I visited a firm that assembles field machinery for one of the big tractor makers. Their customer reopens the price every year, and now wants a battery-driven multirotor drone that sprays crops from its own tank. Rows on slopes and wet ground are ruining tractor passes.

What they need:

- 20,000 aircraft a year. They aim at 4,200 dollars each without the battery, and expect 3% off every year.
- A 40 L tank, filled from cans by one person standing beside it, with the filler mouth no higher than 850 mm.
- 50 kg with the battery and an empty tank, so that two people can lift it.
- It takes off from a 3.5 m wide farm track. For transport it folds by hand, without tools, onto a floor space of 1.6 x 1.2 m.
- If one motor stops with the tank full, it must still come down under control.
- 10 L/min of spray, with the droplet size set from the ground station. The aircraft must know how much liquid is left.
- One battery must empty a full tank and bring the aircraft home, about 6 minutes in the air.
- They fly at dawn and dusk among wires and trees, so it has to see ahead and below, and be seen.
- It meets spray chemicals, dust, rain, hosing down and up to 45 °C.

The battery is given, since their chargers are built for it: 52.2 V, 30 Ah, 12 kg, 148 x 252 x 308 mm high. It slides down on a groove in each 148 mm side, and its connector faces down from an overhang at the top of its back.

We'd build it in our own shop, as die casters and plastics moulders with an assembly hall. We can't lay up or machine fibre composites, and our moulders won't take a wall over 4.5 mm.

**Design reasoning**

**Lift, with one motor gone**

I start from take-off weight. The target is 50 kg plus 40 kg of liquid, but I size for 95 kg, or 932 N, because the blades and castings will be heavy. For gusts and hard stops I want about twice that in thrust.

Four single rotors would be cheapest, but one stopped motor tips the aircraft over. Eight rotors on eight arms survive it. In a 3.5 m circle they could be 0.97 m across, 5.9 m² of disc in all. Four arms with two rotors each, 1.37 m across, sweep the same 5.9 m² with half the hinges and tubes. That suits the price, so I take four coaxial pairs. The front and rear pods stand 1.43 m apart fore and aft, which leaves hardly more room for the discs. Across the front rotors it measures 3.14 m.

Each rotor is rated for 250 N at 2,300 rpm, 2,000 N together. At that thrust the ideal power is 250^1.5 / √(2 × 1.2 × 1.48) = 2.1 kW. At 65% efficiency that is 3.2 kW, or 13.4 N m. A 48 rpm/V outrunner with a 100 x 33 mm stator gives 14 N m there on 52.2 V, so it drives directly, without a reducer. That is only 4% in hand, and 2,300 rpm alone takes 48 V: the thrust left as the battery sags has to be worked out, and may call for a faster winding. Hover needs about 6 N m of the 12 it can hold. These sums are for a rotor alone; the lower one works in the upper one's wash, so the pair's thrust is still to be tested.

The bell runs on two 6804 bearings. Between 20 and 80 °C the aluminium seat outgrows the steel ring by 9.5e-6 × 32 × 60 = 0.018 mm, nearly all of the 0.02 mm nominal grip, so the rings are bonded as well as shrunk in. A 300 N wave spring keeps them seated against the 250 N of thrust.

**Blades without carbon**

A 250 g blade with its centre of mass 0.27 m from the axis pulls 0.25 × 0.27 × 241² = 3.9 kN. The eye, 42 mm wide with an 18 mm bush and 12 mm thick, carries that at 14 MPa on average. The peak beside the bush, and what warm, wet nylon bears over many flights, must be worked out before the eye's size is final. A section 10 mm thick also breaks the 4.5 mm wall rule. A hollow blade would need a long welded seam under that pull. I mould a spar first and a skin over it, in the same nylon. The blades pivot on steel posts and fold back by hand.

**Arms that fold past each other**

The two rotors of a pod lift 500 N. The socket's mouth is 630 mm from the front pod, so the tube sees 315 N m. A 50 x 1.5 mm tube has a section modulus of 2,690 mm³, hence 117 MPa. The motor mounts squeeze it harder: I estimate 275 MPa in the wall under the clamp, still to be tested. That rules out 6061, so the tubes are 7075-T6, sawn and jig-drilled. Carbon would be lighter, but we can't work it.

At the hinge the moment is 374 N m. If the 12 mm pin took it all through the root's cheeks, 53 mm between centres, each would bear 7.1 kN, or 84 MPa on its 7 mm. A heel on the root also bears on the fork's floor.

A screwed collar would lock the joint, but it takes time and can be left loose. I use a lever and link that pass dead centre by 5.7°, held by a sprung catch, with a sensor that sees the shut lever. The link's barrel has two thread pitches, so one turn adjusts it by 0.25 mm. Fork, root and lever are die-cast, and each serves all four arms, turned over where needed.

Four arms can't lie in one plane beside the body. The hinges are tilted so that the front arms fold aft and down, then the rear ones forward and up. Nylon cradles on the frame catch them behind rubber buffers.

**A frame round the tank and the battery**

The tank and the battery both want the middle. Hung wholly below the frame, the tank would need taller legs. Set wholly on top, it would lift the filler and the centre of mass. I let it sink between two side beams, with shoulders above them and the battery behind.

A welded frame needs jigs and straightening 20,000 times a year. One large casting needs a large die. Instead, two A380 cross frames carry the hinges, and two extruded 30 x 60 x 2.5 mm beams join them, bonded and screwed on milled spigots. With 500 N at 0.72 m a beam sees at most 360 N m, about 60 MPa at a section with a rivet-nut hole. Two bent tube skids and two crossbars make the landing gear.

The tank is blown HDPE with a 3 mm wall. Rotational moulding is too slow for some 80 a day. It rests on three load cells, which tell how much is left. The neck leans to port, toward the person filling.

**Spray, power and eyes**

Nozzles on a boom would be simple, but their droplet size follows the pressure, and the boom would have to fold. Two spinning discs under the rear rotors set the droplets by speed, and the downwash spreads them. Each has its own 6 L/min magnetic-drive pump and a valve against dripping.

The battery socket stands on the rear frame, so the distribution board sits right behind its copper posts. At full thrust they carry about 630 A. The front arms are fed through the side beams, with the leads in conduits clear of screw tips. Inside each arm the harness lies in waves, which give the length that folding draws round the pin. The liquid hoses run inside the rear tubes.

Radar, stereo cameras, a tilting camera, lamps and a ground radar are bought units in and around the moulded ASA covers. The covers shed water and drain. The boards are coated and the plugs sealed.

**Putting it together and taking it apart**

Beams and cross frames are bonded first, with the leads drawn through. Landing gear, forks and cradles follow, then the arms, which get their controllers, motors and guards once they are pinned to the frame. Boards, nose and tail come next, then the tank with its pumps, and the battery last. To lift the tank out, one pulls the battery and undoes a thumb screw, three line plugs and the two spray hoses. Two M8 screws free a pair of blades; on the rear lower rotors the spray lance has to come off first, since its coupling is wider than the hole in the blades' clamp.

**Against the brief**

- Price: not costed. Shared castings, sawn beams and tubes, hand-folded arms and the blown tank serve it. Parts and labour have to be added up against 4,200 dollars, and the yearly 3% found, before a price is agreed.
- 20,000 a year: not shown. The blades alone are 320,000, in two shots each, so the machine hours need a sum.
- Tank, 40 L: to be tested. I estimate about 41 L, and a thicker wall would eat into that margin.
- Filler, 850 mm: met, about 755 mm at the collar's high edge.
- Mass, 50 kg: missed. I count 55 kg. Solid blades weigh 4 kg together, and aluminium tubes add to it. Losing 5 kg without composites isn't cheap, so I ask the buyer: may two people lift it with the battery out, at 55 − 12 = 43 kg?
- Track, 3.5 m: met, 3.14 m.
- Folded, 1.6 x 1.2 m: met, about 1.4 x 1.05 m with the blades laid back. Only the friction of their washers holds the blades there, so they can swing on the road. Four hook-and-loop straps, not in the model yet, therefore come with each aircraft, one to tie each arm's blades to its tube. They stay in the truck during flight, since a loose end could reach the rotors. Whether they hold the blades is to be tested on the road.
- One motor stopped: missed as yet. The remaining rotor gives 250 N and an even share is 233 N, but the front pairs carry more, so almost nothing is left for control. The flight controller must shift lift from that pair and its diagonal opposite to the other two, which have up to 500 N each; how far, with yaw in hand, has to be worked out first.
- Spray, 10 L/min: to be tested. The pumps are rated for 12 together, but hoses and valves take some of their pressure. Droplet size is to be tested too. The brief takes 5 L/min from each disc, and flinging that off 68 mm at the full 14,000 rpm needs 0.083 × 1,466 × 0.034² = 0.14 N m before drag. Motors of 0.1 N m would hold that speed only up to about 3.5 L/min, so mine give 0.2. At 85% efficiency each then draws 0.2 × 1,466 / (0.85 × 52.2) = 6.6 A, which two 5 A poles share each way in its plug. A 20 A fuse feeds the discs and pumps together.
- Liquid left: to be tested in flight.
- Six minutes: to be tested. Hover takes about 12 kW, or 225 A, and 30 Ah lasts 8 minutes at that. With the spray running, which takes up to 17 A more, it lasts 7.4.
- Seeing and being seen: fitted, to be tested at dusk.
- Weather and chemicals: to be tested, with the bearing bond at 80 °C.
- Given battery: its 252 mm go between rails 254 mm apart, and the socket faces up under its overhang. The sizes of grooves and connector are assumed, so I need the buyer's drawing of them before release.

Two more risks are mine. The bond between spar and skin needs a spin test. The rear lower blade tips pass an estimated 50 mm under the hinge forks and could rise by as much in a fast pitch-up, so the flight controller must limit the pitch rate from the first flight, to a figure still to be worked out, and a flight test must confirm it.

The model below has neither the straps, the shifted lift nor the pitch limit yet. All three must be in before release.

design.py (build123d, millimetres) builds the pieces and their assembly, and ends with product, the parts list, where each made piece names the folder of its shop programs. Its other words: bodies: what moves as one, the first standing still; joins: how the copies of a body hold; joints: a tree, each at 0 in the pose drawn; stops: copies that meet at the end of a range; loops: pins that close a linkage; cables: drawn only; order: each copy with the way it comes from, and how far; show: about six seconds of the product at work; limbs: a latch, tab or flap that bends as part of its piece; carries: the load of its use; yearly: how many are made in a year; spec: the ratings, loads, sizes and flows of such a product; drives: what moves each axis; tools: tool points with their payload; balances: it walks, flies, swims or balances; tolerances: datums, sizes and fits that matter, by piece. Part 1 of 5:

FILE: design.py
"""Crop-spraying drone: four folding arms, eight coaxial rotors, a 40 L tank. +x is aft, +y starboard."""
from bisect import bisect
from collections import namedtuple
from contextlib import contextmanager
from functools import cache
from math import acos, atan2, cos, degrees, hypot, radians, sin, sqrt, tan

from build123d import *


DRAFT, SHUT_OFF = 1.5, 3.5  # walls, and edges at which the halves of a mould shut on each other
PITCH = {3: 0.5, 4: 0.7, 5: 0.8, 6: 1.0, 8: 1.25}

# Arms, starboard side: hinge pin, sweep aft, rise, roll of the hinge and cant of the pod about the tube, pin to rotor, fold
Arm = namedtuple("Arm", "pin sweep rise roll cant reach fold")
FRONT_ARM = Arm((-346, 234, 479), -29, 7.5, 7, -7, 748, 116.6)
REAR_ARM = Arm((247, 234, 579), 40, -2.5, -11, -8, 715, 125.8)
TUBE_D, TUBE_WALL, TUBE_OFFSET, TUBE_START, TUBE_PAST = 50, 1.5, 12, 48, 52

# Hinge, from the pin: x along the arm, y toward the lever
FORK_TURN, FORK_BACK, FORK_WALL, FORK_GAP = 43, 37, 7, 62
FORK_SPAN, FORK_WINDOW, FORK_HEEL = (-26, 62), 15, (20, 32)
FORK_BOLTS = [(t, h) for t in (-14, 6, 42) for h in (-23.5, 23.5)]  # close to the cheeks
FORK_DOWELS, FORK_DOWEL, FORK_FILLET = [(-15, 0), (46, 0)], (8.01, 12), 1  # ISO 8734 dowels, 8 m6, take the arm's twist
PIN_D, PIN_PLAY, PIN_HEAD, SHIM_T = 12, 0.04, (20, 4), 1
PIN_L = FORK_GAP + 2 * FORK_WALL
ROOT_H, ROOT_CHEEK, ROOT_L, ROOT_BORE = 59.8, 7, 118, 50.2
ROOT_RIVETS, RIVET_D, RIVET_HOLE = [(x, a) for x in (66, 98) for a in (-125, 125)], 4.8, 4.9  # along the arm, round it from the lever
TUBE_RIVET_HOLE = 5  # the widest drill for an ISO 15983 rivet of 4.8, since tube and root are drilled apart
LEVER_PIVOT, ROOT_LUG, LEVER_KNEE, LEVER_L, LEVER_WALL = (26, 50), (56, 53), 88, 145, 3  # shut, the lever lies 5.7 degrees past dead centre
SLEEVE_X, SLEEVE_D, SLEEVE_GAP, SLEEVE_EAR = (120, 218), 54, 0.4, (140, 31, 8)  # ear: along, across, high
CATCH_X, CATCH_T, CATCH_W, CATCH_BARB, CATCH_PLAY, CATCH_SWING = 144, 2.6, 10, 2.4, 0.4, 6
SENSOR_X, SENSOR_L, SENSOR_GAP, SENSOR_BOSS = 131, 25, 0.5, 40  # it looks at the shut lever, and loses it within 0.6 degrees
LINK_L = hypot(LEVER_PIVOT[0] + LEVER_KNEE - ROOT_LUG[0], LEVER_PIVOT[1] - ROOT_LUG[1])
PIVOT_D, PIVOT_L, PIVOT_HEAD, PIVOT_THREAD, PIVOT_NECK = 6, 80, (10, 4.5), (5, 9.5), (3.9, 2.4)  # ISO 7379: the lever and both cheeks bear on its ground shoulder
PIVOT_WASHER, PIVOT_WASHERS = (6.4, 12, 1.6), 2  # ISO 7089; under the head they take up the shoulder's spare length, away from the lower rotor
LINK_PIN, DOWEL_SEAT = 6.01, 5.98  # ISO 8734 dowels, 6 m6, in holes reamed undersize

# Frame: a cross frame has its web at x = 0 and is open toward +x
FRONT, REAR = Pos(-308, 0, 480) * Rot(0, 0, 180), Pos(212, 0, 574)
FRAME_DEPTH, FRAME_H, FRAME_WALL, FRAME_LAND, FRAME_END, FRAME_DRAFT = 102, 86, 3, 6, 6, 1
FRAME_RIBS, HARNESS_HOLE, LEAD_HOLE = {"front": (-99, -24, 24, 99), "rear": (-99, -42, 42, 99)}, 32, 12  # the holes pass the plugs
BEAM_Y, BEAM_W, BEAM_H, BEAM_WALL, BEAM_R = 170, 30, 60, 2.5, 4
SPIGOT_SHOULDER, SPIGOT_L, SPIGOT_BOND, SPIGOT_STOCK, SPIGOT_R, SPIGOT_LEAD = 8, 73, 0.15, 0.3, 3, 1  # along the beam from the web
SPIGOT, SPIGOT_BORE = [v - 2 * (BEAM_WALL + SPIGOT_BOND) for v in (BEAM_W, BEAM_H)], (16.4, 42.6)
SPIGOT_BROW, SPIGOT_PAD, SPIGOT_RIB = 5, 6.5, (158, 4, 34)  # the collar's shift, the web behind it; its rib's place, thickness and depth
BEAM_RUN, BEAM_CLIMB = REAR.position.X - FRONT.position.X, REAR.position.Z - FRONT.position.Z
BEAM_L, BEAM_SLOPE = hypot(BEAM_RUN, BEAM_CLIMB), degrees(atan2(BEAM_CLIMB, BEAM_RUN))
BEAM_SCREWS = [(u, s) for s in (28, 61) for u in (-5.5, 5.5)]  # M5 in the top and the bottom: across, along
RIVET_NUT_D, RIVET_NUT_HEAD, RIVET_NUT_THREAD = 6, 7, (-4, -8.5)  # M4 with a small countersunk head, as set; each screw's tip stays inside it
CONDUIT, CONDUIT_PITCH = (8.4, 11.4, 560), 11.5  # NW 8.5: bore, outside, length; three run through each beam and its spigots
CONDUITS_UP, THIN_LEAD_ACROSS = (-CONDUIT_PITCH, 0, CONDUIT_PITCH), 2  # for minus, plus, and the two thin leads side by side
CUSHION_IN, CUSHION_L, CUSHION_GRIP, CUSHION_NECK = 4, 20, 0.2, 7  # a foam tube holds the conduits in the mouth of each spigot
BOARD_X, BOARD_T, MAIN_T, BOARD_R, MAIN_BOARD = 44, 1.6, 3.6, 3, (210, 72)
MAIN_HOLES = [(u, v) for u in (-99, 99) for v in (-30, 30)]
POWER_AT, TRUNK_AT, POWER_POLE, BATTERY_LUG = (80, -17), (80, 10), 6, (14, -2)  # on the main boards: across, up
SOCKET_ROW, ARM_SIGNAL, TRUNK_SIGNAL = 29.5, 77, 63
NOSE_SOCKETS = {"right lamp": -49, "avionics": -35, "stereo": -21, "radar": -7, "load cell": 7, "camera": 21, "radio": 35, "left lamp": 49}
TAIL_SOCKETS, SPRAY_OUTLET = {"radar": 28}, -28
CELL_LEAD, MAST_LEAD, TANK_LEADS = -14, (70, 112), (140, -8)  # where leads pass the cross frames' walls
SPRAY_BOARD, SPRAY_Z, PILLAR_L = (112, 54), -7, 25  # it stands on pillars in front of the distribution board
SPRAY_HOLES = [(u, v) for u in FRAME_RIBS["rear"][1:3] for v in (-22, 22)]
SPRAY_SUPPLY, SPRAY_METER, SPRAY_CELL, SPRAY_PUMP, SPRAY_LANCE = (-20, 20), (0, -20), (24, -20), (49, -8), (49, 8)  # the last three on each side
CRADLE_OUT, CRADLE_UP, CRADLE_TUBE, CRADLE_W, CRADLE_JAW, CRADLE_SCREWS = 75.25, 67.5, 66, 22, SLEEVE_D + 7, (-14, 2)
CRADLE_SNAP = 3  # degrees of fold from the buffer's crest to the stop
RAIL_X, RAIL_Z, RAIL_W, RAIL_T, RAIL_SCREWS, RAIL_WINDOWS = 132, (-195, 30), 42, 28, (-15, 15), (-60, -110, -160)
RAIL_LEAD, BATTERY, BATTERY_Z = (14, 5), (148, 252, 308), 356  # the tongue's lead-in: down, across

# Landing gear: corners of the skid's centre line, in its own leaning plane
SKID_D, SKID_WALL, SKID_R, SKID_Y, SKID_LEAN = 25, 2, 56, 227, 8.5
SKID = [(-339, 420), (-390, 96), (-360, 0), (-245, 0), (-127, 119), (120, 119), (238, 0), (418, 0), (246, 515)]
CROSSBAR_D, CROSSBAR_UP, TEE_L, TEE_REACH, TEE_SEAT, TEE_BOLT = 18, 195, 56, 48, 17, 36
SOCKET_L, SOCKET_D, SOCKET_BORE, SOCKET_BOLT, SOCKET_SCREW = 62, 32, SKID_D + 0.15, 48, 24

# Pod; a motor's heights count from its mounting face
MOUNT_H, MOUNT_FOOT, MOUNT_TOP, MOUNT_WALL, MOUNT_GAP = 46, 92, 70, 3, 0.5
MOUNT_SADDLE, MOUNT_SCREW, MOUNT_EAR_R, MOUNT_EAR_H = 59, (42, 32.5), 6.5, 10  # the clamp's screws stand close beside the saddles, in ears that join saddle and wall
MOUNT_CORED = 3.7, 5  # the ears' tapped and plain holes as cored
MOUNT_KEY = (41, 6)  # a peg in the tube that clocks the pod: place, diameter
GUARD_D, GUARD_MOUTH, GUARD_H, GUARD_SHIFT = 154, 118, 64, 5  # a bulb: across its middle and its two mouths, half its height, its middle's shift outward
GUARD_WALL, GUARD_SEAM, GUARD_SCREW, GUARD_SEAT, GUARD_HEAD, GUARD_COLLAR = 2, 0.2, 39, 39, 66, (-82, 57, 35)
STATOR_D, STATOR_H, STATOR_BORE, STATOR_Z, CAN_D, CAN_BORE = 100, 33, 62, 14, 110, 106
BASE_D, BASE_SCREW, BASE_VENT, BASE_VENTS = 108, 17, 45, 20
SPINDLE_D, SPINDLE_BORE, SPINDLE_HEAD, SPINDLE_SHORT, SPINDLE_LONG, SPINDLE_THREAD = 20, 13, (25, 3), 67, 116, 18
BEARING, BEARING_Z = (20, 32, 7), (19, 49)  # 6804
BEARING_GAP = BEARING_Z[1] - BEARING_Z[0] - BEARING[2] - 0.3  # the spacer is short of the bell's shoulders by more than the bearings' end play, so that the spring preloads the balls
PRELOAD_SPRING = 2.5  # as fitted between the top bearing and the circlip; 4 free
BELL_Z, BELL_TOP, BELL_LAND, COVER_D, COVER_TOP, COVER_SCREW = 53, 56, 59, 138, 65, 44
BLADE_PIVOT, BLADE_SEAT, BLADE_ROOT, BLADE_WASHER, BLADE_SWING = 40, 68, (42, 12), 2, 95
BLADE_POST, BLADE_BUSH, BLADE_BOSS, POST_SEAT = 16, 18, 25, (16.04, 1.9)  # each post stands in a counterbore in the bell and in the clamp
BLADE_SPRING = 1.2  # as fitted; 1.85 free
BLADE_Z = BLADE_SEAT + BLADE_SPRING + BLADE_WASHER + BLADE_ROOT[1] / 2
CLAMP_Z, CLAMP_H = BLADE_Z + BLADE_ROOT[1] / 2 + BLADE_WASHER, 11
# Blade stations: distance from the pivot, leading edge, trailing edge, pitch angle, thickness, rise
BLADE = [(26, 20.2, -20.2, 0, 11.6, 0), (45, 19, -20.5, 2, 11, 0), (65, 19, -24, 7, 10.5, 0), (95, 22, -35, 15, 10, 1), (130, 26, -47, 19, 10, 2), (180, 28, -52, 18, 9.6, 4),
         (250, 27, -48, 15, 8.8, 7), (340, 23, -40, 12, 7.4, 12), (440, 19, -31, 10, 5.8, 18), (540, 15, -24, 8, 4.2, 24), (610, 11, -20, 7, 3, 29), (646, 4, -18, 7, 2, 32)]
# A blade is moulded in two shots, a spar and then the skin over it, so that neither has a wall over 4.5
SPAR = [(0.08, 0.92), (0.08, 0.92), (0.07, 0.86), (0.05, 0.68), (0.04, 0.67), (0.04, 0.66), (0.04, 0.63), (0.05, 0.57), (0.07, 0.48), (0.14, 0.34)]  # its share of the chord at each station
SPAR_T, SPAR_RIM, SPAR_PIP = (1.1, 4.2), 3, 2.5  # thinnest and thickest; the skin round its eye; pips that centre it in the second mould
ESC_X, ESC_L, ESC_W, ESC_FLOOR, ESC_RIM, ESC_TOP, ESC_WALL = -137, 126, 58, 29.5, 31.2, 50, 2
ESC_BOARD, ESC_BOARD_Z, ESC_LAMP, ESC_INLET, ESC_POLE = (120, 52), 43.9, -55, -43, 6.5  # the parts face the tube, the board's back the fins
ESC_PLUG, ESC_PLUG_Z, MOTOR_PLUG = (12, 22), 13.5, (51, 67, 26)  # the motor's plug: from, to, wide
ESC_PHASES = [(55, y) for y in (8, 0, -8)]
ESC_SCREWS = [(x, y) for x in (ESC_LAMP, -ESC_LAMP) for y in (-21, 21)]
LANCE_TOP, LANCE_T, LANCE_WALL, ATOMIZER = -171, 12, 2, (-64, -361)
LANCE = [(18, 0), (-18, 0), (-18, -16), (-14, -26), (-14, -50), (-40, -104), (-40, -152), (-27, -152), (-21, -128), (14, -57), (14, -26), (18, -16)]
LANCE_SCREWS = [(-13, -10.5), (13, -10.5), (-33, -122), (-33, -144)]

# Nose, from the front frame's web, x forward
NOSE_PART, NOSE_SEAM, SHELL, BRACKET_Z, RADAR_X, RADAR_DECK, RADAR_TOP, RADAR_D = 10, 0.15, 2.5, 55, 152, 119, 212, 80
LAMP, STEREO_X, CAMERA, MODULE = (166, 161, -11), 205, (152, -114), (100, 72)
NOSE_TOP_SCREWS = [(x, y) for x, v in ((22, 82), (74, 140)) for y in (-v, v)]
NOSE_LOW_SCREWS = [(x, y) for x, v in ((56, 60), (82, 112)) for y in (-v, v)]
BRACKET_SCREWS = [(x, y) for x, v in ((56, 36), (86, 110)) for y in (-v, v)]
RADAR_EAR, RADAR_EARS = 51, (75, 180, 285)
RADAR_SCREWS = [polar(RADAR_EAR, a) for a in RADAR_EARS]

# Tail, from the rear frame's web
HATCH_SCREWS = [(y, z) for y in (-126, 126) for z in (-36, 36)]
SOCKET_X, POWER_POST, POST_HOLE, GROUND_LEAD = 16, (10, 16), 22, 66  # the battery socket's copper posts reach down behind the board
TERMINAL_L, TERMINAL_HOLE, TERMINAL_PROUD = BOARD_X - SOCKET_X - POWER_POST[0] / 2, 12.5, 1  # the bolts clamp copper alone, never the laminate
SOCKET_SCREWS, GROUND_SCREWS = [(SOCKET_X, -32), (SOCKET_X, 32)], [(48, -46), (48, 46)]  # battery socket and ground radar
HOOD_Z, HOOD_SCREWS, RTK = 45, [(64, -92), (64, 92)], (42, 148, 92)

# Tank, from the middle of its shoulders' underside
TANK, TANK_WALL = Pos(-100, 0, 560), 3
NECK, NECK_D, NECK_LUG, LUG_Z, GASKET_T, GASKET_GAP = Pos(0, -126, 182) * Rot(8, 0, 0), 104, (24, 6, 2), -11, 3, 2.2  # lug: degrees, high, proud; its flat underside
OUTLET, OUTLET_D, OUTLET_STUB, OUTLET_BORE, PUMP_X, PUMP_LEAN, METER = (96, -348), 36, 77, 24, 124, 35, (118, -195)
TANK_FRONT, TIE_REACH, TIE_PLAY, TIE_T, TIE_W, TIE_UP, TIE_SCREWS = -182, 20, 0.04, 4, 26, 34, (-7, 7)  # the bracket that ties the tank to its front load cell

Hole = namedtuple("Hole", "at along d depth kind", defaults=[""])  # kind: "tap", "ream", "sink" (for a rivet nut) or plain
UP, DOWN, SIDES = (0, 0, 1), (0, 0, -1), (-1, 1)
ALONG_Y = Plane((0, 0, 0), (1, 0, 0), (0, -1, 0))  # sketches in x and z; heights count toward -y


# ---------------------------------------------------------------- sketches and features

def slope(angle):
    return tan(radians(angle))


def polar(r, angle):
    return r * cos(radians(angle)), r * sin(radians(angle))


def spot(place, *point):
    return (place * Pos(*point)).position


def way(place, *direction):
    return spot(place, *direction) - place.position


def outline(corners, r=0):
    if sum(a[0] * b[1] - a[1] * b[0] for a, b in zip(corners, [*corners[1:], corners[0]])) < 0:
        corners = corners[::-1]
    face = Face(Wire.make_polygon([(x, y, 0) for x, y in corners]))
    return face.fillet_2d(r, face.vertices()) if r else face


def symmetric(half, r=0):
    return outline([*half, *[(x, -y) for x, y in half[::-1]]], r)


def oblong(w, h, r=0, x=0, y=0):
    return outline([(x - w / 2, y - h / 2), (x + w / 2, y - h / 2), (x + w / 2, y + h / 2), (x - w / 2, y + h / 2)], r)


def disc(d, x=0, y=0):
    return Face(Wire.make_circle(d / 2, Plane((x, y, 0))))


def discs(d, centres):
    return [disc(d, *c) for c in centres]


def around(face, count, first=0):
    return [Rot(0, 0, first + 360 * k / count) * face for k in range(count)]


def pad(sketch, z0, z1, draft=0, on=Plane.XY, mode=Mode.ADD):
    """Extrudes a sketch from height z0, where it has its size, to z1."""
    faces = [on.offset(z0) * (f if z1 > z0 else -f) for f in (sketch if isinstance(sketch, list) else [sketch])]
    return extrude(faces, abs(z1 - z0), taper=draft, mode=mode)


def pocket(sketch, z0, z1, draft=0, on=Plane.XY):
    return pad(sketch, z0, z1, draft, on, Mode.SUBTRACT)


def turned(profile, on=Plane.XY, mode=Mode.ADD):
    """Revolves (radius, height) corners about the plane's normal."""
    return revolve(on.location * Plane.XZ.location * outline(profile), Axis(on.origin, on.z_dir), mode=mode)


def drill(holes):
    """Threads are plain at their major diameter; the tap drill goes two pitches further."""
    for lower in (False, True):
        sizes = [(h, h.d - PITCH[h.d], h.depth + 2 * PITCH[h.d]) if lower else (h, h.d, h.depth) for h in holes if h.kind == "tap" or not lower]
        if sizes:
            add([Solid.make_cylinder(d / 2, depth + 0.5, Plane(h.at, z_dir=h.along).offset(-0.5)) for h, d, depth in sizes], mode=Mode.SUBTRACT)
    for h in holes:
        if h.kind == "sink":
            turned([(0, 0), (RIVET_NUT_HEAD / 2, 0), (0, RIVET_NUT_HEAD / 2)], Plane(h.at, z_dir=h.along), Mode.SUBTRACT)


def paired(*facets):
    return [((n[0], s * n[1], n[2]), (p[0], s * p[1], p[2])) for n, p in facets for s in SIDES]


def faceted(facets, radius, inset=0, core=None):
    """The solid behind flat facets (outward normal, a point) and within the radius of a curved core, with all edges rounded; inset gives the room inside a wall."""
    core = core or Solid.make_box(1200, 1200, 1200, Plane((-600, -600, -600)))
    for normal, point in facets:
        core = core.split(Plane(point, z_dir=normal).offset(-radius), Keep.BOTTOM)
    return core.solid().offset_3d(None, radius - inset, kind=Kind.ARC)


def wells(centres, foot, mouth, inset, on=Plane.XY, d=9, wall=SHELL):
    """Sinks screw wells into a cover, from its outside down to the piece that it stands on."""
    out = 1 if mouth > foot else -1
    floor, r = foot + out * (wall - inset), d / 2 + inset
    for x, y in centres:
        turned([(0, floor), (r, floor), (r + abs(mouth - floor) * slope(DRAFT), mouth), (0, mouth)], Plane(on.location * Pos(x, y)), Mode.SUBTRACT)


# ---------------------------------------------------------------- skeleton

def arm_axes(arm, side, roll):
    """Along the tube, and up when rolled toward the side that the arm folds to."""
    (level, up), (out, aft) = polar(1, arm.rise), polar(1, arm.sweep)
    along = Vector(level * aft, side * level * out, up)
    folding = Vector(-out, side * aft, 0) * (1 if arm.sweep > 0 else -1)
    upright = (Vector(UP) - along * up).normalized()
    return along, upright * cos(radians(roll)) + folding * sin(radians(roll))


def hand(arm, side):
    """1 where the hinge's pieces lie face up, -1 where they are turned over."""
    return side * (1 if arm.sweep < 0 else -1)


def hinge_place(arm, side):
    along, up = arm_axes(arm, side, arm.roll)
    return Plane((arm.pin[0], side * arm.pin[1], arm.pin[2]), along, up * hand(arm, side)).location


def pod_place(arm, side):
    return Plane(spot(hinge_place(arm, side), arm.reach, TUBE_OFFSET, 0), *arm_axes(arm, side, arm.cant)).location


FORK = Plane((0, 0, 0), polar(1, 90 - FORK_TURN), polar(1, -FORK_TURN)).location  # in the hinge
FORK_EAR = spot(FORK.inverse(), *LEVER_PIVOT, 0)
ENDS = {"front": (FRONT, FRONT_ARM), "rear": (REAR, REAR_ARM)}


def frame_face(x):
    """Height of a cross frame's drafted top over its middle."""
    return FRAME_H / 2 + x * slope(FRAME_DRAFT)


def beam_place(side):
    return Pos(FRONT.position.X, side * BEAM_Y, FRONT.position.Z) * Rot(0, -BEAM_SLOPE, 0)


def beam_height(x):
    return FRONT.position.Z + (x - FRONT.position.X) * slope(BEAM_SLOPE)


def skid_place(side):
    return Pos(0, side * SKID_Y, SKID_D / 2) * Rot(90 + side * SKID_LEAN, 0, 0)


def leg(end, side):
    """The top of a leg, and the way down it."""
    top, low = (spot(skid_place(side), *p, 0) for p in (SKID[:2] if end == "front" else SKID[:-3:-1]))
    return top, (low - top).normalized()


def socket_seat(end, side):
    """Where a leg meets its cross frame's underside, z down and x the way it leans; and that lean."""
    top, down = leg(end, side)
    frame = ENDS[end][0]
    normal = way(frame, -slope(FRAME_DRAFT), 0, -1).normalized()
    at = top + down * ((spot(frame, 0, 0, -FRAME_H / 2) - top).dot(normal) / down.dot(normal))
    return Plane(at, down - normal * down.dot(normal), normal).location, down.get_angle(normal)


def socket_place(end, side):
    seat, lean = socket_seat(end, side)
    return seat * Rot(0, lean, 0)


def tee_place(end, side):
    """x along the crossbar, inward; the leg lies in the xy plane."""
    top, down = leg(end, side)
    at = top + down * ((spot(skid_place(side), 0, CROSSBAR_UP, 0).Z - top.Z) / down.Z)
    return Plane(at, (0, -side, 0), down.cross(Vector(0, -side, 0))).location


CROSSBAR_L = 2 * (tee_place("front", 1).position.Y - TEE_SEAT)


def cradle_place(arm, side):
    """On the beam's outer face, where the folding tube enters the jaw CRADLE_TUBE from its middle: x outward, y toward the tube."""
    folded = hinge_place(arm, side) * Rot(0, 0, CRADLE_SNAP - arm.fold)
    start, along = spot(folded, 0, TUBE_OFFSET, 0), way(folded, 1, 0, 0)
    toward = Vector(along.Z, 0, -along.X).normalized()
    foot = start - toward * CRADLE_TUBE
    foot += along * ((beam_height(foot.X) - foot.Z) / (along.Z - along.X * slope(BEAM_SLOPE)))
    return Plane((foot.X, side * (BEAM_Y + BEAM_W / 2), foot.Z), (0, side, 0), Vector(0, side, 0).cross(toward)).location


def rail_place(side):
    return Plane((RAIL_X, side * (BEAM_Y - BEAM_W / 2), beam_height(RAIL_X)), (side, 0, 0), (0, -side, 0)).location


CELL_AT, CELL_SCREWS, CELL_W, CELL_SEAT = 290, (-36, -22), 24, 8  # along the beam


def cell_place(side):
    """On the beam, turned about its seat to lie along the tank's drafted side."""
    return beam_place(side) * Pos(CELL_AT + CELL_SEAT, 0, BEAM_H / 2) * Rot(0, 0, -side * DRAFT) * Pos(-CELL_SEAT, 0, 0)


# ---------------------------------------------------------------- frame

def frame_facets(end, wall=0, end_wall=0):
    place, arm = ENDS[end]
    forks = [place.inverse() * hinge_place(arm, s) * FORK for s in SIDES]
    return [((-1, 0, 0), (wall, 0, 0)), ((1, 0, 0), (FRAME_DEPTH + 20 + wall, 0, 0)),
            *[((-slope(FRAME_DRAFT), 0, s), (0, 0, s * (FRAME_H / 2 - wall))) for s in SIDES],
            *[(way(f, *UP), spot(f, 0, 0, -FORK_BACK - end_wall)) for f in forks]]


def climb(end):
    """1 where the beams rise as they leave the cross frame, -1 where they fall."""
    return 1 if end == "front" else -1


def spigot_axis(end, side):
    """From the web along the sloping beam; x runs across."""
    run, rise = polar(1, climb(end) * BEAM_SLOPE)
    return Plane((0, side * BEAM_Y, 0), (0, -1, 0), (-run, 0, rise))


def spigot_shut_off(end, side):
    """The die's halves core the sloping bore between them, and meet on this diagonal of it."""
    axis, high = spigot_axis(end, side), SPIGOT_BORE[1] / 2 - SPIGOT_R
    return Plane(axis.from_local_coords((0, -climb(end) * high, SPIGOT_L + 1)), axis.x_dir, way(axis.location, 0, climb(end) * (SPIGOT_L + 3), 2 * high))


def spigot_bore(end, side, inset=0):
    axis, shut, (wide, high) = spigot_axis(end, side).location, spigot_shut_off(end, side).location, SPIGOT_BORE
    walls = [(way(axis, *n), spot(axis, *p)) for n, p in [*paired(((0, 1, 0), (0, high / 2, 0))), (UP, (0, 0, SPIGOT_L + 6)), (DOWN, (0, 0, -SPIGOT_PAD - 9))]]
    cores = [faceted([*walls, *[(way(shut, s, 0, half * slope(2.3)), spot(shut, s * wide / 2, 0, 0)) for s in SIDES]], SPIGOT_R, inset) for half in SIDES]
    return cores[0] + cores[1]


def beam_screws(end, side, face):
    """Their seats on the beam's top (1) or bottom (-1), in the cross frame."""
    return [spigot_axis(end, side).location * Pos(u, face * BEAM_H / 2, s) * Rot(-90 * face, 0, 0) for u, s in BEAM_SCREWS]


def frame_taps(end):
    """Screws in the top (1) and bottom (-1) walls."""
    top, low = (NOSE_TOP_SCREWS + BRACKET_SCREWS, NOSE_LOW_SCREWS) if end == "front" else (HOOD_SCREWS + SOCKET_SCREWS, GROUND_SCREWS)
    return [(x, y, up) for up, centres in ((1, top), (-1, low)) for x, y in centres]


def frame_lands(end):
    """Doubles the wall under each thread and each leg."""
    legs = [spot(ENDS[end][0].inverse() * socket_seat(end, s)[0], u * SOCKET_SCREW, 0, 0) for s in SIDES for u in SIDES]
    lands = [(x + 8, y, 11, up) for x, y, up in frame_taps(end)] + [(max(a.X, b.X) + 14, (a.Y + b.Y) / 2, abs(a.Y - b.Y) + 15, -1) for a, b in (legs[:2], legs[2:])]
    ribs = [*FRAME_RIBS[end], *[y for y, _ in HATCH_SCREWS if end == "rear"]]
    for reach, y, wide, up in lands:
        low, *_, high = sorted([y - wide / 2, y + wide / 2, *[v for v in ribs if abs(v - y) < wide / 2 + 11]])  # it runs into a rib that is near
        loft([Plane.YZ.offset(x) * oblong(high - low + 2 * (reach - x) * slope(FRAME_DRAFT), FRAME_LAND - 1, 0, (low + high) / 2, up * (frame_face(x) - (FRAME_LAND + 1) / 2)) for x in (2, reach)], ruled=True)


def frame_holes(end):
    place, arm = ENDS[end]
    local, holes = place.inverse(), []
    for s in SIDES:
        seat = local * hinge_place(arm, s) * FORK * Pos(0, 0, -FORK_BACK)
        inward = way(seat, *DOWN)
        holes += [Hole(spot(seat, t, h, 0), inward, 6.6, FRAME_END + 1) for t, h in FORK_BOLTS]
        holes += [Hole(spot(seat, FORK_WINDOW, 0, 0), inward, HARNESS_HOLE, FRAME_END + 1), *[Hole(spot(seat, t, h, 0), inward, FORK_DOWEL[0] - 0.03, FRAME_END + 2, "ream") for t, h in FORK_DOWELS]]
        holes += [Hole(spot(p, 0, 0, -BEAM_WALL), way(p, *DOWN), 5, 9.5, "tap") for face in SIDES for p in beam_screws(end, s, face)]
        foot = local * socket_seat(end, s)[0]
        for u in (-SOCKET_SCREW, SOCKET_SCREW):  # the upper hole lets the key through
            holes += [Hole(spot(foot, u, 0, 0), way(foot, *DOWN), 5.5, FRAME_LAND + 1), Hole(spot(foot, u, 0, -FRAME_H - 3), way(foot, *UP), 9.5, FRAME_LAND + 5)]
    top = lambda x, y, d, kind="", s=1: Hole((x, y, s * frame_face(x)), (0, 0, -s), d, FRAME_LAND + 1.5, kind)
    if end == "front":
        holes += [top(x, y, 4, "tap") for x, y in NOSE_TOP_SCREWS + BRACKET_SCREWS] + [top(x, y, 4, "tap", -1) for x, y in NOSE_LOW_SCREWS]
        holes += [Hole((0, y, 24), (1, 0, 0), 4, FRAME_LAND + 1.5, "tap") for y in (-11, 11)] + [Hole((0, 0, CELL_LEAD), (1, 0, 0), LEAD_HOLE, FRAME_WALL + 1)]
    else:
        holes += [top(x, y, 4, "tap") for x, y in HOOD_SCREWS] + [top(GROUND_LEAD, 0, LEAD_HOLE, "", -1)]
        holes += [top(x, y, 4, "tap", up)._replace(along=(slope(FRAME_DRAFT), 0, -up)) for x, y, up in frame_taps(end)[len(HOOD_SCREWS):]]
        for s in SIDES:
            holes += [top(SOCKET_X, s * BATTERY_LUG[0], POST_HOLE), top(MAST_LEAD[0], s * MAST_LEAD[1], LEAD_HOLE), Hole((0, s * TANK_LEADS[0], TANK_LEADS[1]), (1, 0, 0), 20, FRAME_WALL + 1)]
        holes += [Hole((FRAME_DEPTH, y, z), (-1, 0, 0), 4, 12, "tap") for y, z in HATCH_SCREWS]
        holes += [Hole((BOARD_X, u, SPRAY_Z + v), (-1, 0, 0), 3, 8, "tap") for u, v in SPRAY_HOLES]
    return holes + [Hole((BOARD_X, u, v), (-1, 0, 0), 3, 8, "tap") for u, v in MAIN_HOLES]


@cache
def frame_casting(end):
    with BuildPart() as frame:
        add(faceted(frame_facets(end), 4))
        for s in SIDES:
            shoulder = spigot_axis(end, s).offset(SPIGOT_SHOULDER + SPIGOT_STOCK)
            loft([Pos(24 * k, 0) * (shoulder * oblong(BEAM_W + 0.2 + k, BEAM_H + 2 * SPIGOT_BROW + k, BEAM_R + k / 2, 0, climb(end) * SPIGOT_BROW)) for k in (0, 1)], ruled=True)
        with BuildPart(mode=Mode.SUBTRACT):
            add(faceted(frame_facets(end, FRAME_WALL, FRAME_END), 2))
            y, thick, deep = SPIGOT_RIB  # these lead each beam's moment into the top, bottom and end walls
            pocket([oblong(80, 100, 0, s * (y + 40)) for s in SIDES], 0, SPIGOT_PAD, on=Plane.YZ)
            pocket([oblong(thick, 100, 0, s * y) for s in SIDES], 2, deep, FRAME_DRAFT, Plane.YZ)
        split(bisect_by=Plane.YZ.offset(FRAME_DEPTH), keep=Keep.BOTTOM)
        for s in SIDES:
            stock = SPIGOT_STOCK + (SPIGOT_L - SPIGOT_SHOULDER) * slope(0.6)
            pad(oblong(*(v + 2 * stock for v in SPIGOT), SPIGOT_R + stock), SPIGOT_SHOULDER, SPIGOT_L, 0.6, spigot_axis(end, s))
            add(spigot_bore(end, s), mode=Mode.SUBTRACT)
            pocket(oblong(22, 54, 5, s * (BEAM_Y + 1.2), 3 * climb(end)), SPIGOT_PAD, FRAME_WALL, 10, Plane.YZ)
        frame_lands(end)
        if end == "front":
            pad(oblong(36, 22, 4, 0, 22), 2, FRAME_LAND, 3, Plane.YZ)  # for the load cell
        pad([oblong(3, FRAME_H - 3, 0, y) for y in FRAME_RIBS[end]], 2, 22, DRAFT, Plane.YZ)
        pad([oblong(8, 16, 3.5, u, v * 1.13) for u, v in MAIN_HOLES], 2, BOARD_X, 1, Plane.YZ)
        if end == "rear":
            pad(discs(8, [(u, SPRAY_Z + v) for u, v in SPRAY_HOLES]), 2, BOARD_X, 1, Plane.YZ)
            for y, z in HATCH_SCREWS:
                loft([Plane.YZ.offset(2) * oblong(8.8, 12, 1.6, y, z), Plane.YZ.offset(FRAME_DEPTH) * oblong(6.8, 11.5, 1.6, y, z * 1.05)], ruled=True)
    return frame.part


SPIGOT_FILLET = 0.5


def spigot_chips():
    with BuildPart() as chips:
        pad(oblong(BEAM_W + 4, BEAM_H + 4 * SPIGOT_BROW + 2), SPIGOT_SHOULDER, SPIGOT_L)
        with BuildPart(mode=Mode.SUBTRACT) as spigot:
            pad(oblong(*SPIGOT, SPIGOT_R), 0, SPIGOT_L)
            chamfer(spigot.edges().group_by(Axis.Z)[-1], SPIGOT_LEAD)
        fillet(chips.faces().sort_by(Axis.Z)[0].inner_wires()[0].edges(), SPIGOT_FILLET)
    return chips.part


def cross_frame(end):
    with BuildPart() as frame:
        add(frame_casting(end))
        for s in SIDES:  # each spigot is milled to the beam's bore
            add(spigot_axis(end, s).location * spigot_chips(), mode=Mode.SUBTRACT)
        drill(frame_holes(end))
    return frame.part


def make_front_frame():
    return cross_frame("front")


def make_rear_frame():
    return cross_frame("rear")


def rivet_nuts(side):
    """Flush in the beam's thin walls: for the cradles, the battery rail and the load cell."""
    cradles = [cradle_place(arm, side) * Pos(0, v, 0) * Rot(0, 90, 0) for arm in (FRONT_ARM, REAR_ARM) for v in CRADLE_SCREWS]
    return cradles, [rail_place(side) * Pos(0, v, 0) for v in RAIL_SCREWS], [cell_place(side) * Pos(u, 0, 0) for u in CELL_SCREWS]


def beam_holes(side):
    local = beam_place(side).inverse()
    seats = [local * ENDS[end][0] * p for end, s in (("front", -side), ("rear", side)) for face in SIDES for p in beam_screws(end, s, face)]
    holes = [Hole(p.position, way(p, *DOWN), 5.3, BEAM_WALL + 1) for p in seats]
    return holes + [Hole((local * p).position, way(local * p, *DOWN), RIVET_NUT_D, BEAM_WALL + 1, "sink") for row in rivet_nuts(side) for p in row]


BEAM_ENDS = (SPIGOT_SHOULDER + SPIGOT_BOND, BEAM_L - SPIGOT_SHOULDER - SPIGOT_BOND)


def side_beam(side):
    with BuildPart() as beam:
        pad(oblong(BEAM_W, BEAM_H, BEAM_R), *BEAM_ENDS, on=Plane.YZ)
        pocket(oblong(BEAM_W - 2 * BEAM_WALL, BEAM_H - 2 * BEAM_WALL, BEAM_R - BEAM_WALL), *BEAM_ENDS, on=Plane.YZ)
        drill(beam_holes(side))
    return beam.part


def make_left_beam():
    return side_beam(-1)


def make_right_beam():
    return side_beam(1)


CRADLE_FOOT, CRADLE_LIP, BUFFER = 6, 18, (18, 7)
CRADLE_BUFFER = Pos(CRADLE_OUT + BUFFER[0] / 2, CRADLE_UP + CRADLE_JAW / 2) * Rot(90, 0, 0)  # the arm's sleeve snaps in behind it
CRADLE_HOLES = [*[Hole((0, v, 0), (1, 0, 0), 4.5, CRADLE_FOOT + 1) for v in CRADLE_SCREWS], Hole(spot(CRADLE_BUFFER, 0, 0, -10), (0, -1, 0), 3.5, 11)]


def cradle_moulding():
    jaw = lambda r, a: (CRADLE_OUT + polar(r, a)[0], CRADLE_UP + polar(r, a)[1])
    inner, lip = CRADLE_JAW / 2, CRADLE_OUT + CRADLE_LIP
    with BuildPart() as cradle:
        with BuildSketch() as hook:
            with BuildLine():
                Polyline(jaw(inner, 275), jaw(inner + 7, 275), (CRADLE_FOOT, 10), (CRADLE_FOOT, -22), (0, -22), (0, 36), jaw(inner + 19, 175))
                ThreePointArc(jaw(inner + 19, 175), jaw(inner + 14, 130), (lip, CRADLE_UP + inner + 5))
                Polyline((lip, CRADLE_UP + inner + 5), (lip, CRADLE_UP + inner), jaw(inner, 90))
                ThreePointArc(jaw(inner, 90), jaw(inner, 180), jaw(inner, 275))
            make_face()
        extrude(amount=CRADLE_W / 2, taper=1)
        with BuildSketch(mode=Mode.PRIVATE) as cells:
            add(outline([(2.5, 12), jaw(inner + 4.8, 270), (CRADLE_OUT, CRADLE_UP), jaw(inner + 2.3, 90), (lip - 3, CRADLE_UP + inner + 2.3),
                         *[jaw(inner + w, a) for w, a in ((6.2, 69), (7, 88), (8.5, 106), (11.5, 130), (14.5, 152), (16.5, 175))], (2.5, 35.5)]))
            with Locations((CRADLE_OUT, CRADLE_UP)):
                Circle(inner + 2.5, mode=Mode.SUBTRACT)
                with PolarLocations(60, 6, 106, 162):
                    Rectangle(100, 1.8, mode=Mode.SUBTRACT)
            lip_cell = cells.faces().sort_by(Axis.X)[-1]
            add(lip_cell, mode=Mode.SUBTRACT)
            offset(amount=-1.3, kind=Kind.INTERSECTION)
            offset(amount=1.3)
        mirror(about=Plane.XY)
        for s in SIDES:
            with BuildPart(mode=Mode.SUBTRACT) as cores:
                pad(list(cells.faces()), s * (CRADLE_W / 2 + 0.5), s * 2.1, 1)
                fillet(cores.edges().group_by(Axis.Z)[0 if s > 0 else -1], 1)
                pad(lip_cell, s * (CRADLE_W / 2 + 0.5), s * 2.1, 1)
        pad(oblong(8, 5, 0, CRADLE_BUFFER.position.X, CRADLE_UP + inner + 4), -2.5, 2.5)  # round the buffer's stem
    return cradle.part


def make_arm_cradle():
    with BuildPart() as cradle:
        add(cradle_moulding())
        drill(CRADLE_HOLES)
    return cradle.part


def make_cradle_buffer():
    r, high = BUFFER[0] / 2, BUFFER[1]
    with BuildPart() as buffer:
        turned([(0, -7), (1.4, -7), (2, -6), (2, 0), (r, 0), (r, high - 3), (r - 2, high - 1), (r - 5, high), (0, high)])
    return buffer.part


def rail_form(inset):
    length, middle = RAIL_Z[1] - RAIL_Z[0], sum(RAIL_Z) / 2
    with BuildPart() as rail:
        pad(oblong(RAIL_W - 2 * inset, length - 2 * inset, 6 - inset, 0, middle), 0, RAIL_T - inset, DRAFT)
        fillet(rail.edges().group_by(Axis.Z)[-1], 3.7 - inset)
        pad(oblong(22 - 2 * inset, length - 12 - 2 * inset, 5 - inset, 0, middle), RAIL_T - 4, RAIL_T + 8 - inset, DRAFT)  # the tongue that the battery hangs on
        fillet(rail.edges().group_by(Axis.Z)[-1], 1.2 if inset else 2)
        fillet(rail.faces().filter_by(Plane.XY).sort_by(Axis.Z)[1].inner_wires()[0].edges(), 1.2)
        down, across = RAIL_LEAD
        ramp = Plane((0, RAIL_Z[1] - 6 - down, RAIL_T + 8), (1, 0, 0), (0, across, down))
        pocket(oblong(24, 40), -inset, 10, on=ramp)
        wells([(0, v) for v in RAIL_SCREWS], 0, RAIL_T + 9, inset, d=8)
    return rail.part


def make_battery_rail():
    with BuildPart() as rail:
        add(rail_form(0))
        add(rail_form(SHELL), mode=Mode.SUBTRACT)
        pocket(discs(4.5, [(0, v) for v in RAIL_SCREWS]), -1, 4)
        pocket([oblong(10, 26, 4, 0, v) for v in RAIL_WINDOWS], RAIL_T + 4, RAIL_T + 9)
    return rail.part


# ---------------------------------------------------------------- landing gear

def skid_holes():
    """Each end is drilled for the socket of either side."""
    holes = []
    for end in ENDS:
        for s in SIDES:
            socket = skid_place(s).inverse() * socket_place(end, s)
            holes.append(Hole(spot(socket, 0, SKID_D / 2, SOCKET_BOLT), way(socket, 0, -1, 0), 4.5, SKID_D + 1))
        tees = [skid_place(s).inverse() * tee_place(end, s) for s in SIDES]
        across = (way(tees[1], *UP) - way(tees[0], *UP)).normalized()
        holes.append(Hole(tees[1].position + across * (SKID_D / 2), -across, 5.5, SKID_D + 1.5))
    return holes


def make_skid():
    with BuildPart() as skid:
        with BuildLine() as path:
            FilletPolyline(*SKID, radius=SKID_R)
        with BuildSketch(Plane(SKID[0], UP, Vector(SKID[1]) - Vector(SKID[0]))):
            Circle(SKID_D / 2)
            Circle(SKID_D / 2 - SKID_WALL, mode=Mode.SUBTRACT)
        sweep(path=path.line)
        drill(skid_holes())
    return skid.part


CROSSBAR_HOLES = [Hole((x, 0, CROSSBAR_D / 2), DOWN, 4.5, CROSSBAR_D + 1) for x in (TEE_BOLT - TEE_SEAT, CROSSBAR_L - TEE_BOLT + TEE_SEAT)]

def make_crossbar():
    with BuildPart() as bar:
        pad(disc(CROSSBAR_D), 0, CROSSBAR_L, on=Plane.YZ)
        pocket(disc(CROSSBAR_D - 2 * SKID_WALL), 0, CROSSBAR_L, on=Plane.YZ)
        drill(CROSSBAR_HOLES)
    return bar.part


TEE_LEG = Plane((0, 0, 0), UP, polar(1, 90 - SKID_LEAN + 0.25))
TEE_GAP, TEE_BOSSES = 0.2, [(0, 16.5), (TEE_BOLT, 13)]  # along the crossbar, height


def tee_tubes(grow=0, past=0):
    """The room for the leg and the crossbar."""
    return [Solid.make_cylinder(SKID_D / 2 + 0.05 + grow, TEE_L + 2 + 2 * past, TEE_LEG.offset(-TEE_L / 2 - 1 - past)),
            Solid.make_cylinder(CROSSBAR_D / 2 + grow, TEE_REACH + 1 + past, Plane.YZ)]


def tee_half(side):
    with BuildPart() as tee:
        turned([(0, -TEE_L / 2 - 0.5), (15, -TEE_L / 2), (15.7, -14), (15.7, 14), (15, TEE_L / 2), (0, TEE_L / 2 + 0.5)], Plane(TEE_LEG.origin, DOWN, TEE_LEG.z_dir))
        turned([(0, 0), (12.2, 0), (11.7, TEE_REACH), (0, TEE_REACH + 0.4)], Plane((0, 0, 0), DOWN, (1, 0, 0)))
        pad(outline([(8, -27), (38, -9), (38, 9), (16, 24)]), 0, 2.2)
        for x, high in TEE_BOSSES:
            pad(disc(10, x), 8, high, 3)
        split(bisect_by=Plane.XY.offset(TEE_GAP), keep=Keep.TOP)
        add(tee_tubes(), mode=Mode.SUBTRACT)
        pocket([disc(4.7, x) for x, _ in TEE_BOSSES], 5, 17, 1)
        if side < 0:
            mirror(about=Plane.XY, mode=Mode.REPLACE)
    return tee.part


def make_right_hand_tee_half():
    return tee_half(1)


def make_left_hand_tee_half():
    return tee_half(-1)


def socket_holes(end):
    seat = Rot(0, -socket_seat(end, 1)[1], 0)
    return [Hole((0, SOCKET_D / 2 + 1, SOCKET_BOLT), (0, -1, 0), 4.5, SOCKET_D + 3), *[Hole(spot(seat, u, 0, 0), way(seat, *UP), 5, 10.5, "tap") for u in (-SOCKET_SCREW, SOCKET_SCREW)]]


def socket_floor(end):
    return (leg(end, 1)[0] - socket_place(end, 1).position).length


def socket_casting(end):
    """z runs down the leg; the flange leans by the leg's angle."""
    seat = Plane(Rot(0, -socket_seat(end, 1)[1], 0))
    floor, r = socket_floor(end) + 0.4, SOCKET_BORE / 2
    with BuildPart() as socket:
        pad(disc(SOCKET_D + 2.7), -20, SOCKET_L, 1)
        loft([Plane.XY.offset(-20) * oblong(88, 6.5, 2), Plane.XY.offset(SOCKET_L - 4) * oblong(30, 4, 1.5)], ruled=True)
        for u in (-SOCKET_SCREW, SOCKET_SCREW):
            x = spot(seat.location, u, 0, 7).X
            loft([Plane.XY.offset(-20) * oblong(13, 9.2, 3, x), Plane.XY.offset(21) * oblong(11.6, 7.8, 2.3, x)], ruled=True)
        split(bisect_by=seat, keep=Keep.TOP)
        add(pad(symmetric([(-37, 7), (0, 21), (37, 7)], 5), -20, 20, DRAFT, mode=Mode.PRIVATE) & pad(oblong(120, 60), 0, 3.5, on=seat, mode=Mode.PRIVATE))
        turned([(0, floor), (r - 1, floor), (r - 0.25, SOCKET_L - 1.7), (SKID_D / 2 + 1.5, SOCKET_L), (0, SOCKET_L)], mode=Mode.SUBTRACT)
        pocket(disc(20), floor + 1, -20, 2)
    return socket.part


def leg_socket(end):
    with BuildPart() as socket:
        add(socket_casting(end))
        pocket(disc(SOCKET_BORE), socket_floor(end), SOCKET_L + 1)
        drill(socket_holes(end))
    return socket.part


def make_front_leg_socket():
    return leg_socket("front")


def make_rear_leg_socket():
    return leg_socket("rear")


# ---------------------------------------------------------------- arm hinge

FORK_TIP, FORK_FOOT = 19, -25
FORK_HOLES = [Hole((0, PIN_L / 2, 0), (0, -1, 0), PIN_D, PIN_L + 1, "ream"), Hole((FORK_EAR.X, PIN_L / 2, FORK_EAR.Z), (0, -1, 0), 6.1, PIN_L + 1),
              *[Hole((t, h, -FORK_BACK), UP, FORK_DOWEL[0] + 0.02, FORK_WALL + 1, "ream") for t, h in FORK_DOWELS]]


def fork_casting():
    """z points outboard, y along the pin. As cast, the cheeks have stock and draft on both faces."""
    (t0, t1), stock, lean = FORK_SPAN, 0.3, (FORK_BACK + FORK_TIP) * slope(0.7)
    outer, inner, floor = PIN_L / 2 + stock, FORK_GAP / 2 - stock, FORK_WALL - FORK_BACK
    with BuildPart() as fork:
        with BuildSketch(Plane.XZ) as side:
            Polygon((t0, -FORK_BACK), (t1 + 4, -FORK_BACK), (t1 + 2, -9), (12, FORK_TIP), (-18, FORK_TIP), align=None)
            fillet(side.vertices().filter_by_position(Axis.Y, -20, 30), 14)
        extrude(amount=outer + 2, both=True)
        half = [(outer + lean, -FORK_BACK), (outer, FORK_TIP + 1), (inner, FORK_TIP + 1), (inner - lean, floor)]
        pad(outline([*half, *[(-y, z) for y, z in half[::-1]]]), t0 - 1, t1 + 5, on=Plane.YZ, mode=Mode.INTERSECT)
        pocket([disc(HARNESS_HOLE + 4.5, FORK_WINDOW), *discs(7, FORK_BOLTS)], floor + 0.5, -FORK_BACK - 1, 2)
    return fork.part


def make_hinge_fork():
    with BuildPart() as fork:
        add(fork_casting())
        pocket(oblong(FORK_GAP, 100, FORK_FILLET, 0, FORK_WALL - FORK_BACK + 50), -100, 100, on=Plane.YZ)
        pocket([oblong(200, 10, 0, 0, s * (PIN_L / 2 + 5)) for s in SIDES], FORK_FOOT, FORK_TIP + 1)
        drill(FORK_HOLES)
    return fork.part


ROOT_AXIS = Plane((0, TUBE_OFFSET, 0), (0, 1, 0), (1, 0, 0))
RIVET_SEATS = [Pos(x, TUBE_OFFSET) * Rot(a - 90, 0, 0) * Pos(0, 0, 29.05 - (x - TUBE_START) / (ROOT_L - 7 - TUBE_START)) for x, a in ROOT_RIVETS]
ROOT_HOLES = [Hole((0, 0, ROOT_H / 2), DOWN, PIN_D, ROOT_H + 1, "ream"), Hole((*ROOT_LUG, 7), DOWN, DOWEL_SEAT, 15, "ream"), *[Hole(p.position, way(p, *DOWN), RIVET_HOLE, 7) for p in RIVET_SEATS]]


def root_cores(past=0):
    """The room between the cheeks, the tube's socket as cored, and the link's slot."""
    gap, r = ROOT_H / 2 - ROOT_CHEEK, ROOT_BORE / 2 - 0.4
    grow = past * slope(1)
    return [pad(oblong(90 + 2 * grow, 2 * (gap + 0.6 + grow), 4, 31), -25 - past, TUBE_START - 4, 1, Plane.YZ, Mode.PRIVATE),
            turned([(0, TUBE_START - 4), (19.5, TUBE_START - 4), (20, TUBE_START + 0.5), (r - 1, TUBE_START + 0.5), (r, ROOT_L - 1.4), (r + 1.6, ROOT_L + 0.2),
                    (r + 1.6 + grow, ROOT_L + 1 + past), (0, ROOT_L + 1 + past)], ROOT_AXIS, Mode.PRIVATE),
            pad(oblong(34 + 2 * grow, 4.2 + 2 * grow, 0, ROOT_LUG[0] + 7.5), -62 - past, -42, 1, ALONG_Y, Mode.PRIVATE)]


def root_casting():
    heel = [tuple(spot(FORK, t, 0, FORK_WALL - FORK_BACK - 0.38))[:2] for t in FORK_HEEL]  # bears on the fork's floor when the arm is spread
    relief = tuple(spot(FORK, FORK_HEEL[0] - 6, 0, FORK_WALL - FORK_BACK + 7.5))[:2]  # over the middle bolts' heads
    x, y = ROOT_LUG[0], LEVER_PIVOT[1] + LEVER_BACK - LEVER_WALL
    with BuildPart() as root:
        with BuildSketch() as cheek:
            Polygon((-17, -18), (TUBE_START + 2, -18), (TUBE_START + 2, 41.5), (8, 41.5), heel[1], heel[0], relief, (-17, 14), align=None)
            fillet(cheek.vertices().filter_by_position(Axis.X, -18, -16), 16)
            fillet(cheek.vertices().filter_by_position(Axis.X, 20, 60), 2)
        extrude(amount=ROOT_H / 2, taper=1)
        pad(outline([(x - 8.5, 34), (x + 22, 34), (x + 6, y), (x - 7.5, y)], 5), 0, 7, 2)  # the shut lever stops on this lug
        pad([outline([(TUBE_START, 20), (ROOT_L - 30, 20), (ROOT_L - 30, high - 3), (TUBE_START, high)]) for high in (29.5,)], -TUBE_OFFSET - 1.5, -TUBE_OFFSET + 1.5, on=ALONG_Y)
        mirror(about=Plane.XY)
        turned([(0, TUBE_START), (29, TUBE_START), (28, ROOT_L - 7), (29, ROOT_L - 6), (29, ROOT_L - 0.1), (0, ROOT_L + 0.5)], ROOT_AXIS)
        add(root_cores(), mode=Mode.SUBTRACT)
    return root.part


def make_arm_root():
    with BuildPart() as root:
        add(root_casting())
        pocket(disc(ROOT_BORE), TUBE_START, ROOT_L + 1, on=ROOT_AXIS)
        drill(ROOT_HOLES)
    return root.part


PIN_TAP, PIN_R = Hole((0, 0, -PIN_L), UP, 6, 14, "tap"), (PIN_D - PIN_PLAY) / 2
PIN_PROFILE = [(0, -PIN_L), (PIN_R - 0.8, -PIN_L), (PIN_R, 0.8 - PIN_L), (PIN_R, 0), (PIN_HEAD[0] / 2, 0), (PIN_HEAD[0] / 2, PIN_HEAD[1] - 1), (PIN_HEAD[0] / 2 - 1, PIN_HEAD[1]), (0, PIN_HEAD[1])]


def make_hinge_pin():
    with BuildPart() as pin:
        turned(PIN_PROFILE)
        drill([PIN_TAP])
    return pin.part


LEVER_OPEN, LEVER_BACK = -7, 14.5
LEVER_WINDOW = oblong(10, CATCH_W + 3, 1, CATCH_X - CATCH_PLAY - LEVER_PIVOT[0] + 5)  # the catch stands through it
LEVER_HOLES = [Hole((0, 0, 31), DOWN, 6.1, 62), Hole((LEVER_KNEE, 0, 12), DOWN, DOWEL_SEAT, 25, "ream")]


def lever_form(inset):
    half = [(-7 + inset, 30.5 - inset), (10 - inset / 2, 30.5 - inset), (42 - inset / 2, 12 - inset), (LEVER_L - inset, 11 - inset)]
    with BuildPart() as lever:
        pad(symmetric(half, 5 - inset), -LEVER_OPEN, inset - LEVER_BACK, 2, ALONG_Y)
        fillet(lever.edges().group_by(Axis.Y)[-1], 4 - inset)
    return lever.part


def lever_casting():
    with BuildPart() as lever:
        add(lever_form(0))
        add(lever_form(LEVER_WALL), mode=Mode.SUBTRACT)
        pocket(LEVER_WINDOW, LEVER_WALL - LEVER_BACK, -LEVER_BACK, 3, ALONG_Y)
    return lever.part


def make_clamp_lever():
    with BuildPart() as lever:
        add(lever_casting())
        drill(LEVER_HOLES)
    return lever.part


# The lock's link: two eye rods in a barrel. Their pitches differ, so that a turn of the barrel sets it by 0.25.
Rod = namedtuple("Rod", "flat long pitch thread tap")  # from the eye: to the end of the flat, to the tip; its thread's length on the rod and in the barrel
ROD_D, ROD_END, LINK_HOLE, THIN_NUT = 6, 6.5, 6.1, 3.2
ROOT_ROD, KNEE_ROD = Rod(10, 30, 1, 12.5, 10), Rod(4, 23, 0.75, 11.5, 8.5)
BARREL_X, BARREL_L, BARREL_AF = 21.5, 19, 10
ROD_EYE = Hole((0, 0, 0.2 * ROD_D), DOWN, LINK_HOLE, 0.4 * ROD_D + 1, "ream")
BARREL_HOLES = [Hole((0, 0, 0), (1, 0, 0), ROD_D, ROOT_ROD.tap), Hole((BARREL_L, 0, 0), (-1, 0, 0), ROD_D, KNEE_ROD.tap)]


def hexagon(flats):
    return outline([polar(flats / 2 / cos(radians(30)), 60 * k) for k in range(6)])


def eye_rod(rod):
    """Its end is pressed flat for the eye."""
    flat, neck = oblong(1.96 * ROD_D, 0.4 * ROD_D, 0.19 * ROD_D), rod.flat + 1.2 * ROD_D
    with BuildPart() as part:
        pad(flat, -ROD_END, rod.flat, on=Plane.YZ)
        loft([Plane.YZ.offset(rod.flat) * flat, Plane.YZ.offset(neck) * oblong(ROD_D, ROD_D, 0.49 * ROD_D)], ruled=True)
        turned([(0, neck), (ROD_D / 2, neck), (ROD_D / 2, rod.long), (0, rod.long)], Plane.YZ)
        drill([ROD_EYE])
    return part.part


def make_root_eye_rod():
    return eye_rod(ROOT_ROD)


def make_knee_eye_rod():
    return eye_rod(KNEE_ROD)


def make_link_barrel():
    with BuildPart() as barrel:
        pad(hexagon(BARREL_AF), 0, BARREL_L, on=Plane.YZ)
        drill([hole._replace(d=ROD_D - rod.pitch, depth=rod.tap + 2 * rod.pitch) for hole, rod in zip(BARREL_HOLES, (ROOT_ROD, KNEE_ROD))])
        drill(BARREL_HOLES)
    return barrel.part


def make_thin_nut():
    with BuildPart() as nut:
        pad(hexagon(BARREL_AF), 0, THIN_NUT)
        pocket(disc(ROD_D), 0, THIN_NUT)
    return nut.part


SLEEVE = Pos(0, TUBE_OFFSET) * Rot(-90, 0, 0)  # in the hinge; its heights count from the tube's axis toward the lever
LEVER_TOP = LEVER_PIVOT[1] + LEVER_BACK - TUBE_OFFSET
SENSOR_Z, CATCH_Z = LEVER_TOP - LEVER_WALL - SENSOR_GAP, LEVER_TOP + CATCH_PLAY
SLEEVE_SCREWS = [(SLEEVE_EAR[0], s * SLEEVE_EAR[1]) for s in SIDES]
SENSOR_TAP = Hole((SENSOR_X, 0, SENSOR_BOSS), DOWN, 5, SENSOR_BOSS - TUBE_D / 2 + 2, "tap")


def catch_window():
    """Under the barb, for the steel that forms it."""
    reach, deep = CATCH_BARB + 0.2, CATCH_Z - TUBE_D / 2 + 2
    ends = ((TUBE_D / 2 - 2, deep * slope(0.6), deep * slope(SHUT_OFF)), (CATCH_Z, 0, 0))  # height, lean of the catch's face, lean of the other sides
    return Solid.make_loft([Plane.XY.offset(z) * oblong(reach + side - face, CATCH_W + 0.6 + 2 * side, 0, CATCH_X - (reach + side + face) / 2).outer_wire() for z, face, side in ends], True)


def sleeve_moulding(catch):
    """Half of the sleeve by which the cradle holds the tube. The half under the lever carries its safety catch and the lock sensor."""
    low = TUBE_D / 2 - 2
    with BuildPart() as sleeve:
        turned([(0, SLEEVE_X[0] - 0.5), (SLEEVE_D / 2, SLEEVE_X[0]), (SLEEVE_D / 2, SLEEVE_X[1]), (0, SLEEVE_X[1] + 0.5)], Plane((0, 0, 0), DOWN, (1, 0, 0)))
        for x, y in SLEEVE_SCREWS:
            loft([oblong(8.5, 12.5, 4, x, y * 0.935), Plane.XY.offset(SLEEVE_EAR[2]) * oblong(8.2, 12.2, 3.85, x, y * 0.935)], ruled=True)
        if catch:
            pad(disc(10, SENSOR_X), low, SENSOR_BOSS, 1)
            pocket(disc(3.8, SENSOR_X), SENSOR_BOSS, low, 0.6)
            pad(oblong(CATCH_T, CATCH_W, 0, CATCH_X + CATCH_T / 2 - (CATCH_Z - low) * slope(0.6)), low, CATCH_Z, 0.6)
            back = CATCH_X + CATCH_T - 2 * (CATCH_Z - low) * slope(0.6)
            loft([Plane.XY.offset(CATCH_Z + up) * oblong(back - x - up / 20, CATCH_W - 0.7 - up / 10, 0, (back + x - up / 20) / 2) for up, x in ((0, CATCH_X - CATCH_BARB), (1, CATCH_X - CATCH_BARB + 0.05), (8, CATCH_X + 0.2))], ruled=True)
            add(catch_window(), mode=Mode.SUBTRACT)
        split(bisect_by=Plane.XY.offset(SLEEVE_GAP), keep=Keep.TOP)
        pocket(disc(TUBE_D), SLEEVE_X[0] - 1, SLEEVE_X[1] + 1, on=Plane.YZ)
        pocket(discs(3.8 if catch else 2.8, SLEEVE_SCREWS), 0, SLEEVE_EAR[2])
    return sleeve.part


def make_arm_sleeve():
    return sleeve_moulding(False)


def make_catch_sleeve():
    with BuildPart() as sleeve:
        add(sleeve_moulding(True))
        drill([SENSOR_TAP])
    return sleeve.part


TUBE_PORTS = 25, 22  # holes for the controllers' plugs, and for what runs on into the lower spindle


def tube_holes(arm, side):
    """The rivets' and the peg's holes are drilled in one jig, and so set the pod's cant."""
    local = pod_place(arm, side).inverse() * hinge_place(arm, side)
    sensor = local * SLEEVE * Pos(SENSOR_X, 0, TUBE_D / 2)
    return [*[Hole((local * p).position, way(local * p, *DOWN), TUBE_RIVET_HOLE, 8) for p in RIVET_SEATS], Hole(sensor.position, way(sensor, *DOWN), 5.5, 4),
            *[Hole((MOUNT_KEY[0], 0, s * TUBE_D / 2), (0, 0, -s), MOUNT_KEY[1] + 0.1, 4) for s in SIDES],
            *[Hole((ESC_X + ESC_INLET, s * TUBE_D / 2, 0), (0, -s, 0), TUBE_PORTS[0], 7) for s in SIDES], Hole((-4, 0, -TUBE_D / 2), UP, TUBE_PORTS[1], 7)]


def arm_tube(arm, side):
    """From the pod's middle."""
    with BuildPart() as tube:
        pad(disc(TUBE_D), TUBE_START - arm.reach, TUBE_PAST, on=Plane.YZ)
        pocket(disc(TUBE_D - 2 * TUBE_WALL), TUBE_START - arm.reach, TUBE_PAST, on=Plane.YZ)
        drill(tube_holes(arm, side))
    return tube.part


def make_front_left_arm_tube():
    return arm_tube(FRONT_ARM, -1)


def make_front_right_arm_tube():
    return arm_tube(FRONT_ARM, 1)


def make_rear_left_arm_tube():
    return arm_tube(REAR_ARM, -1)


def make_rear_right_arm_tube():
    return arm_tube(REAR_ARM, 1)


# ---------------------------------------------------------------- pod

BASE_SCREWS = [(u * BASE_SCREW, v * BASE_SCREW) for u in SIDES for v in SIDES]
MOUNT_SCREWS = [(s * MOUNT_SCREW[0], MOUNT_SCREW[1]) for s in SIDES]
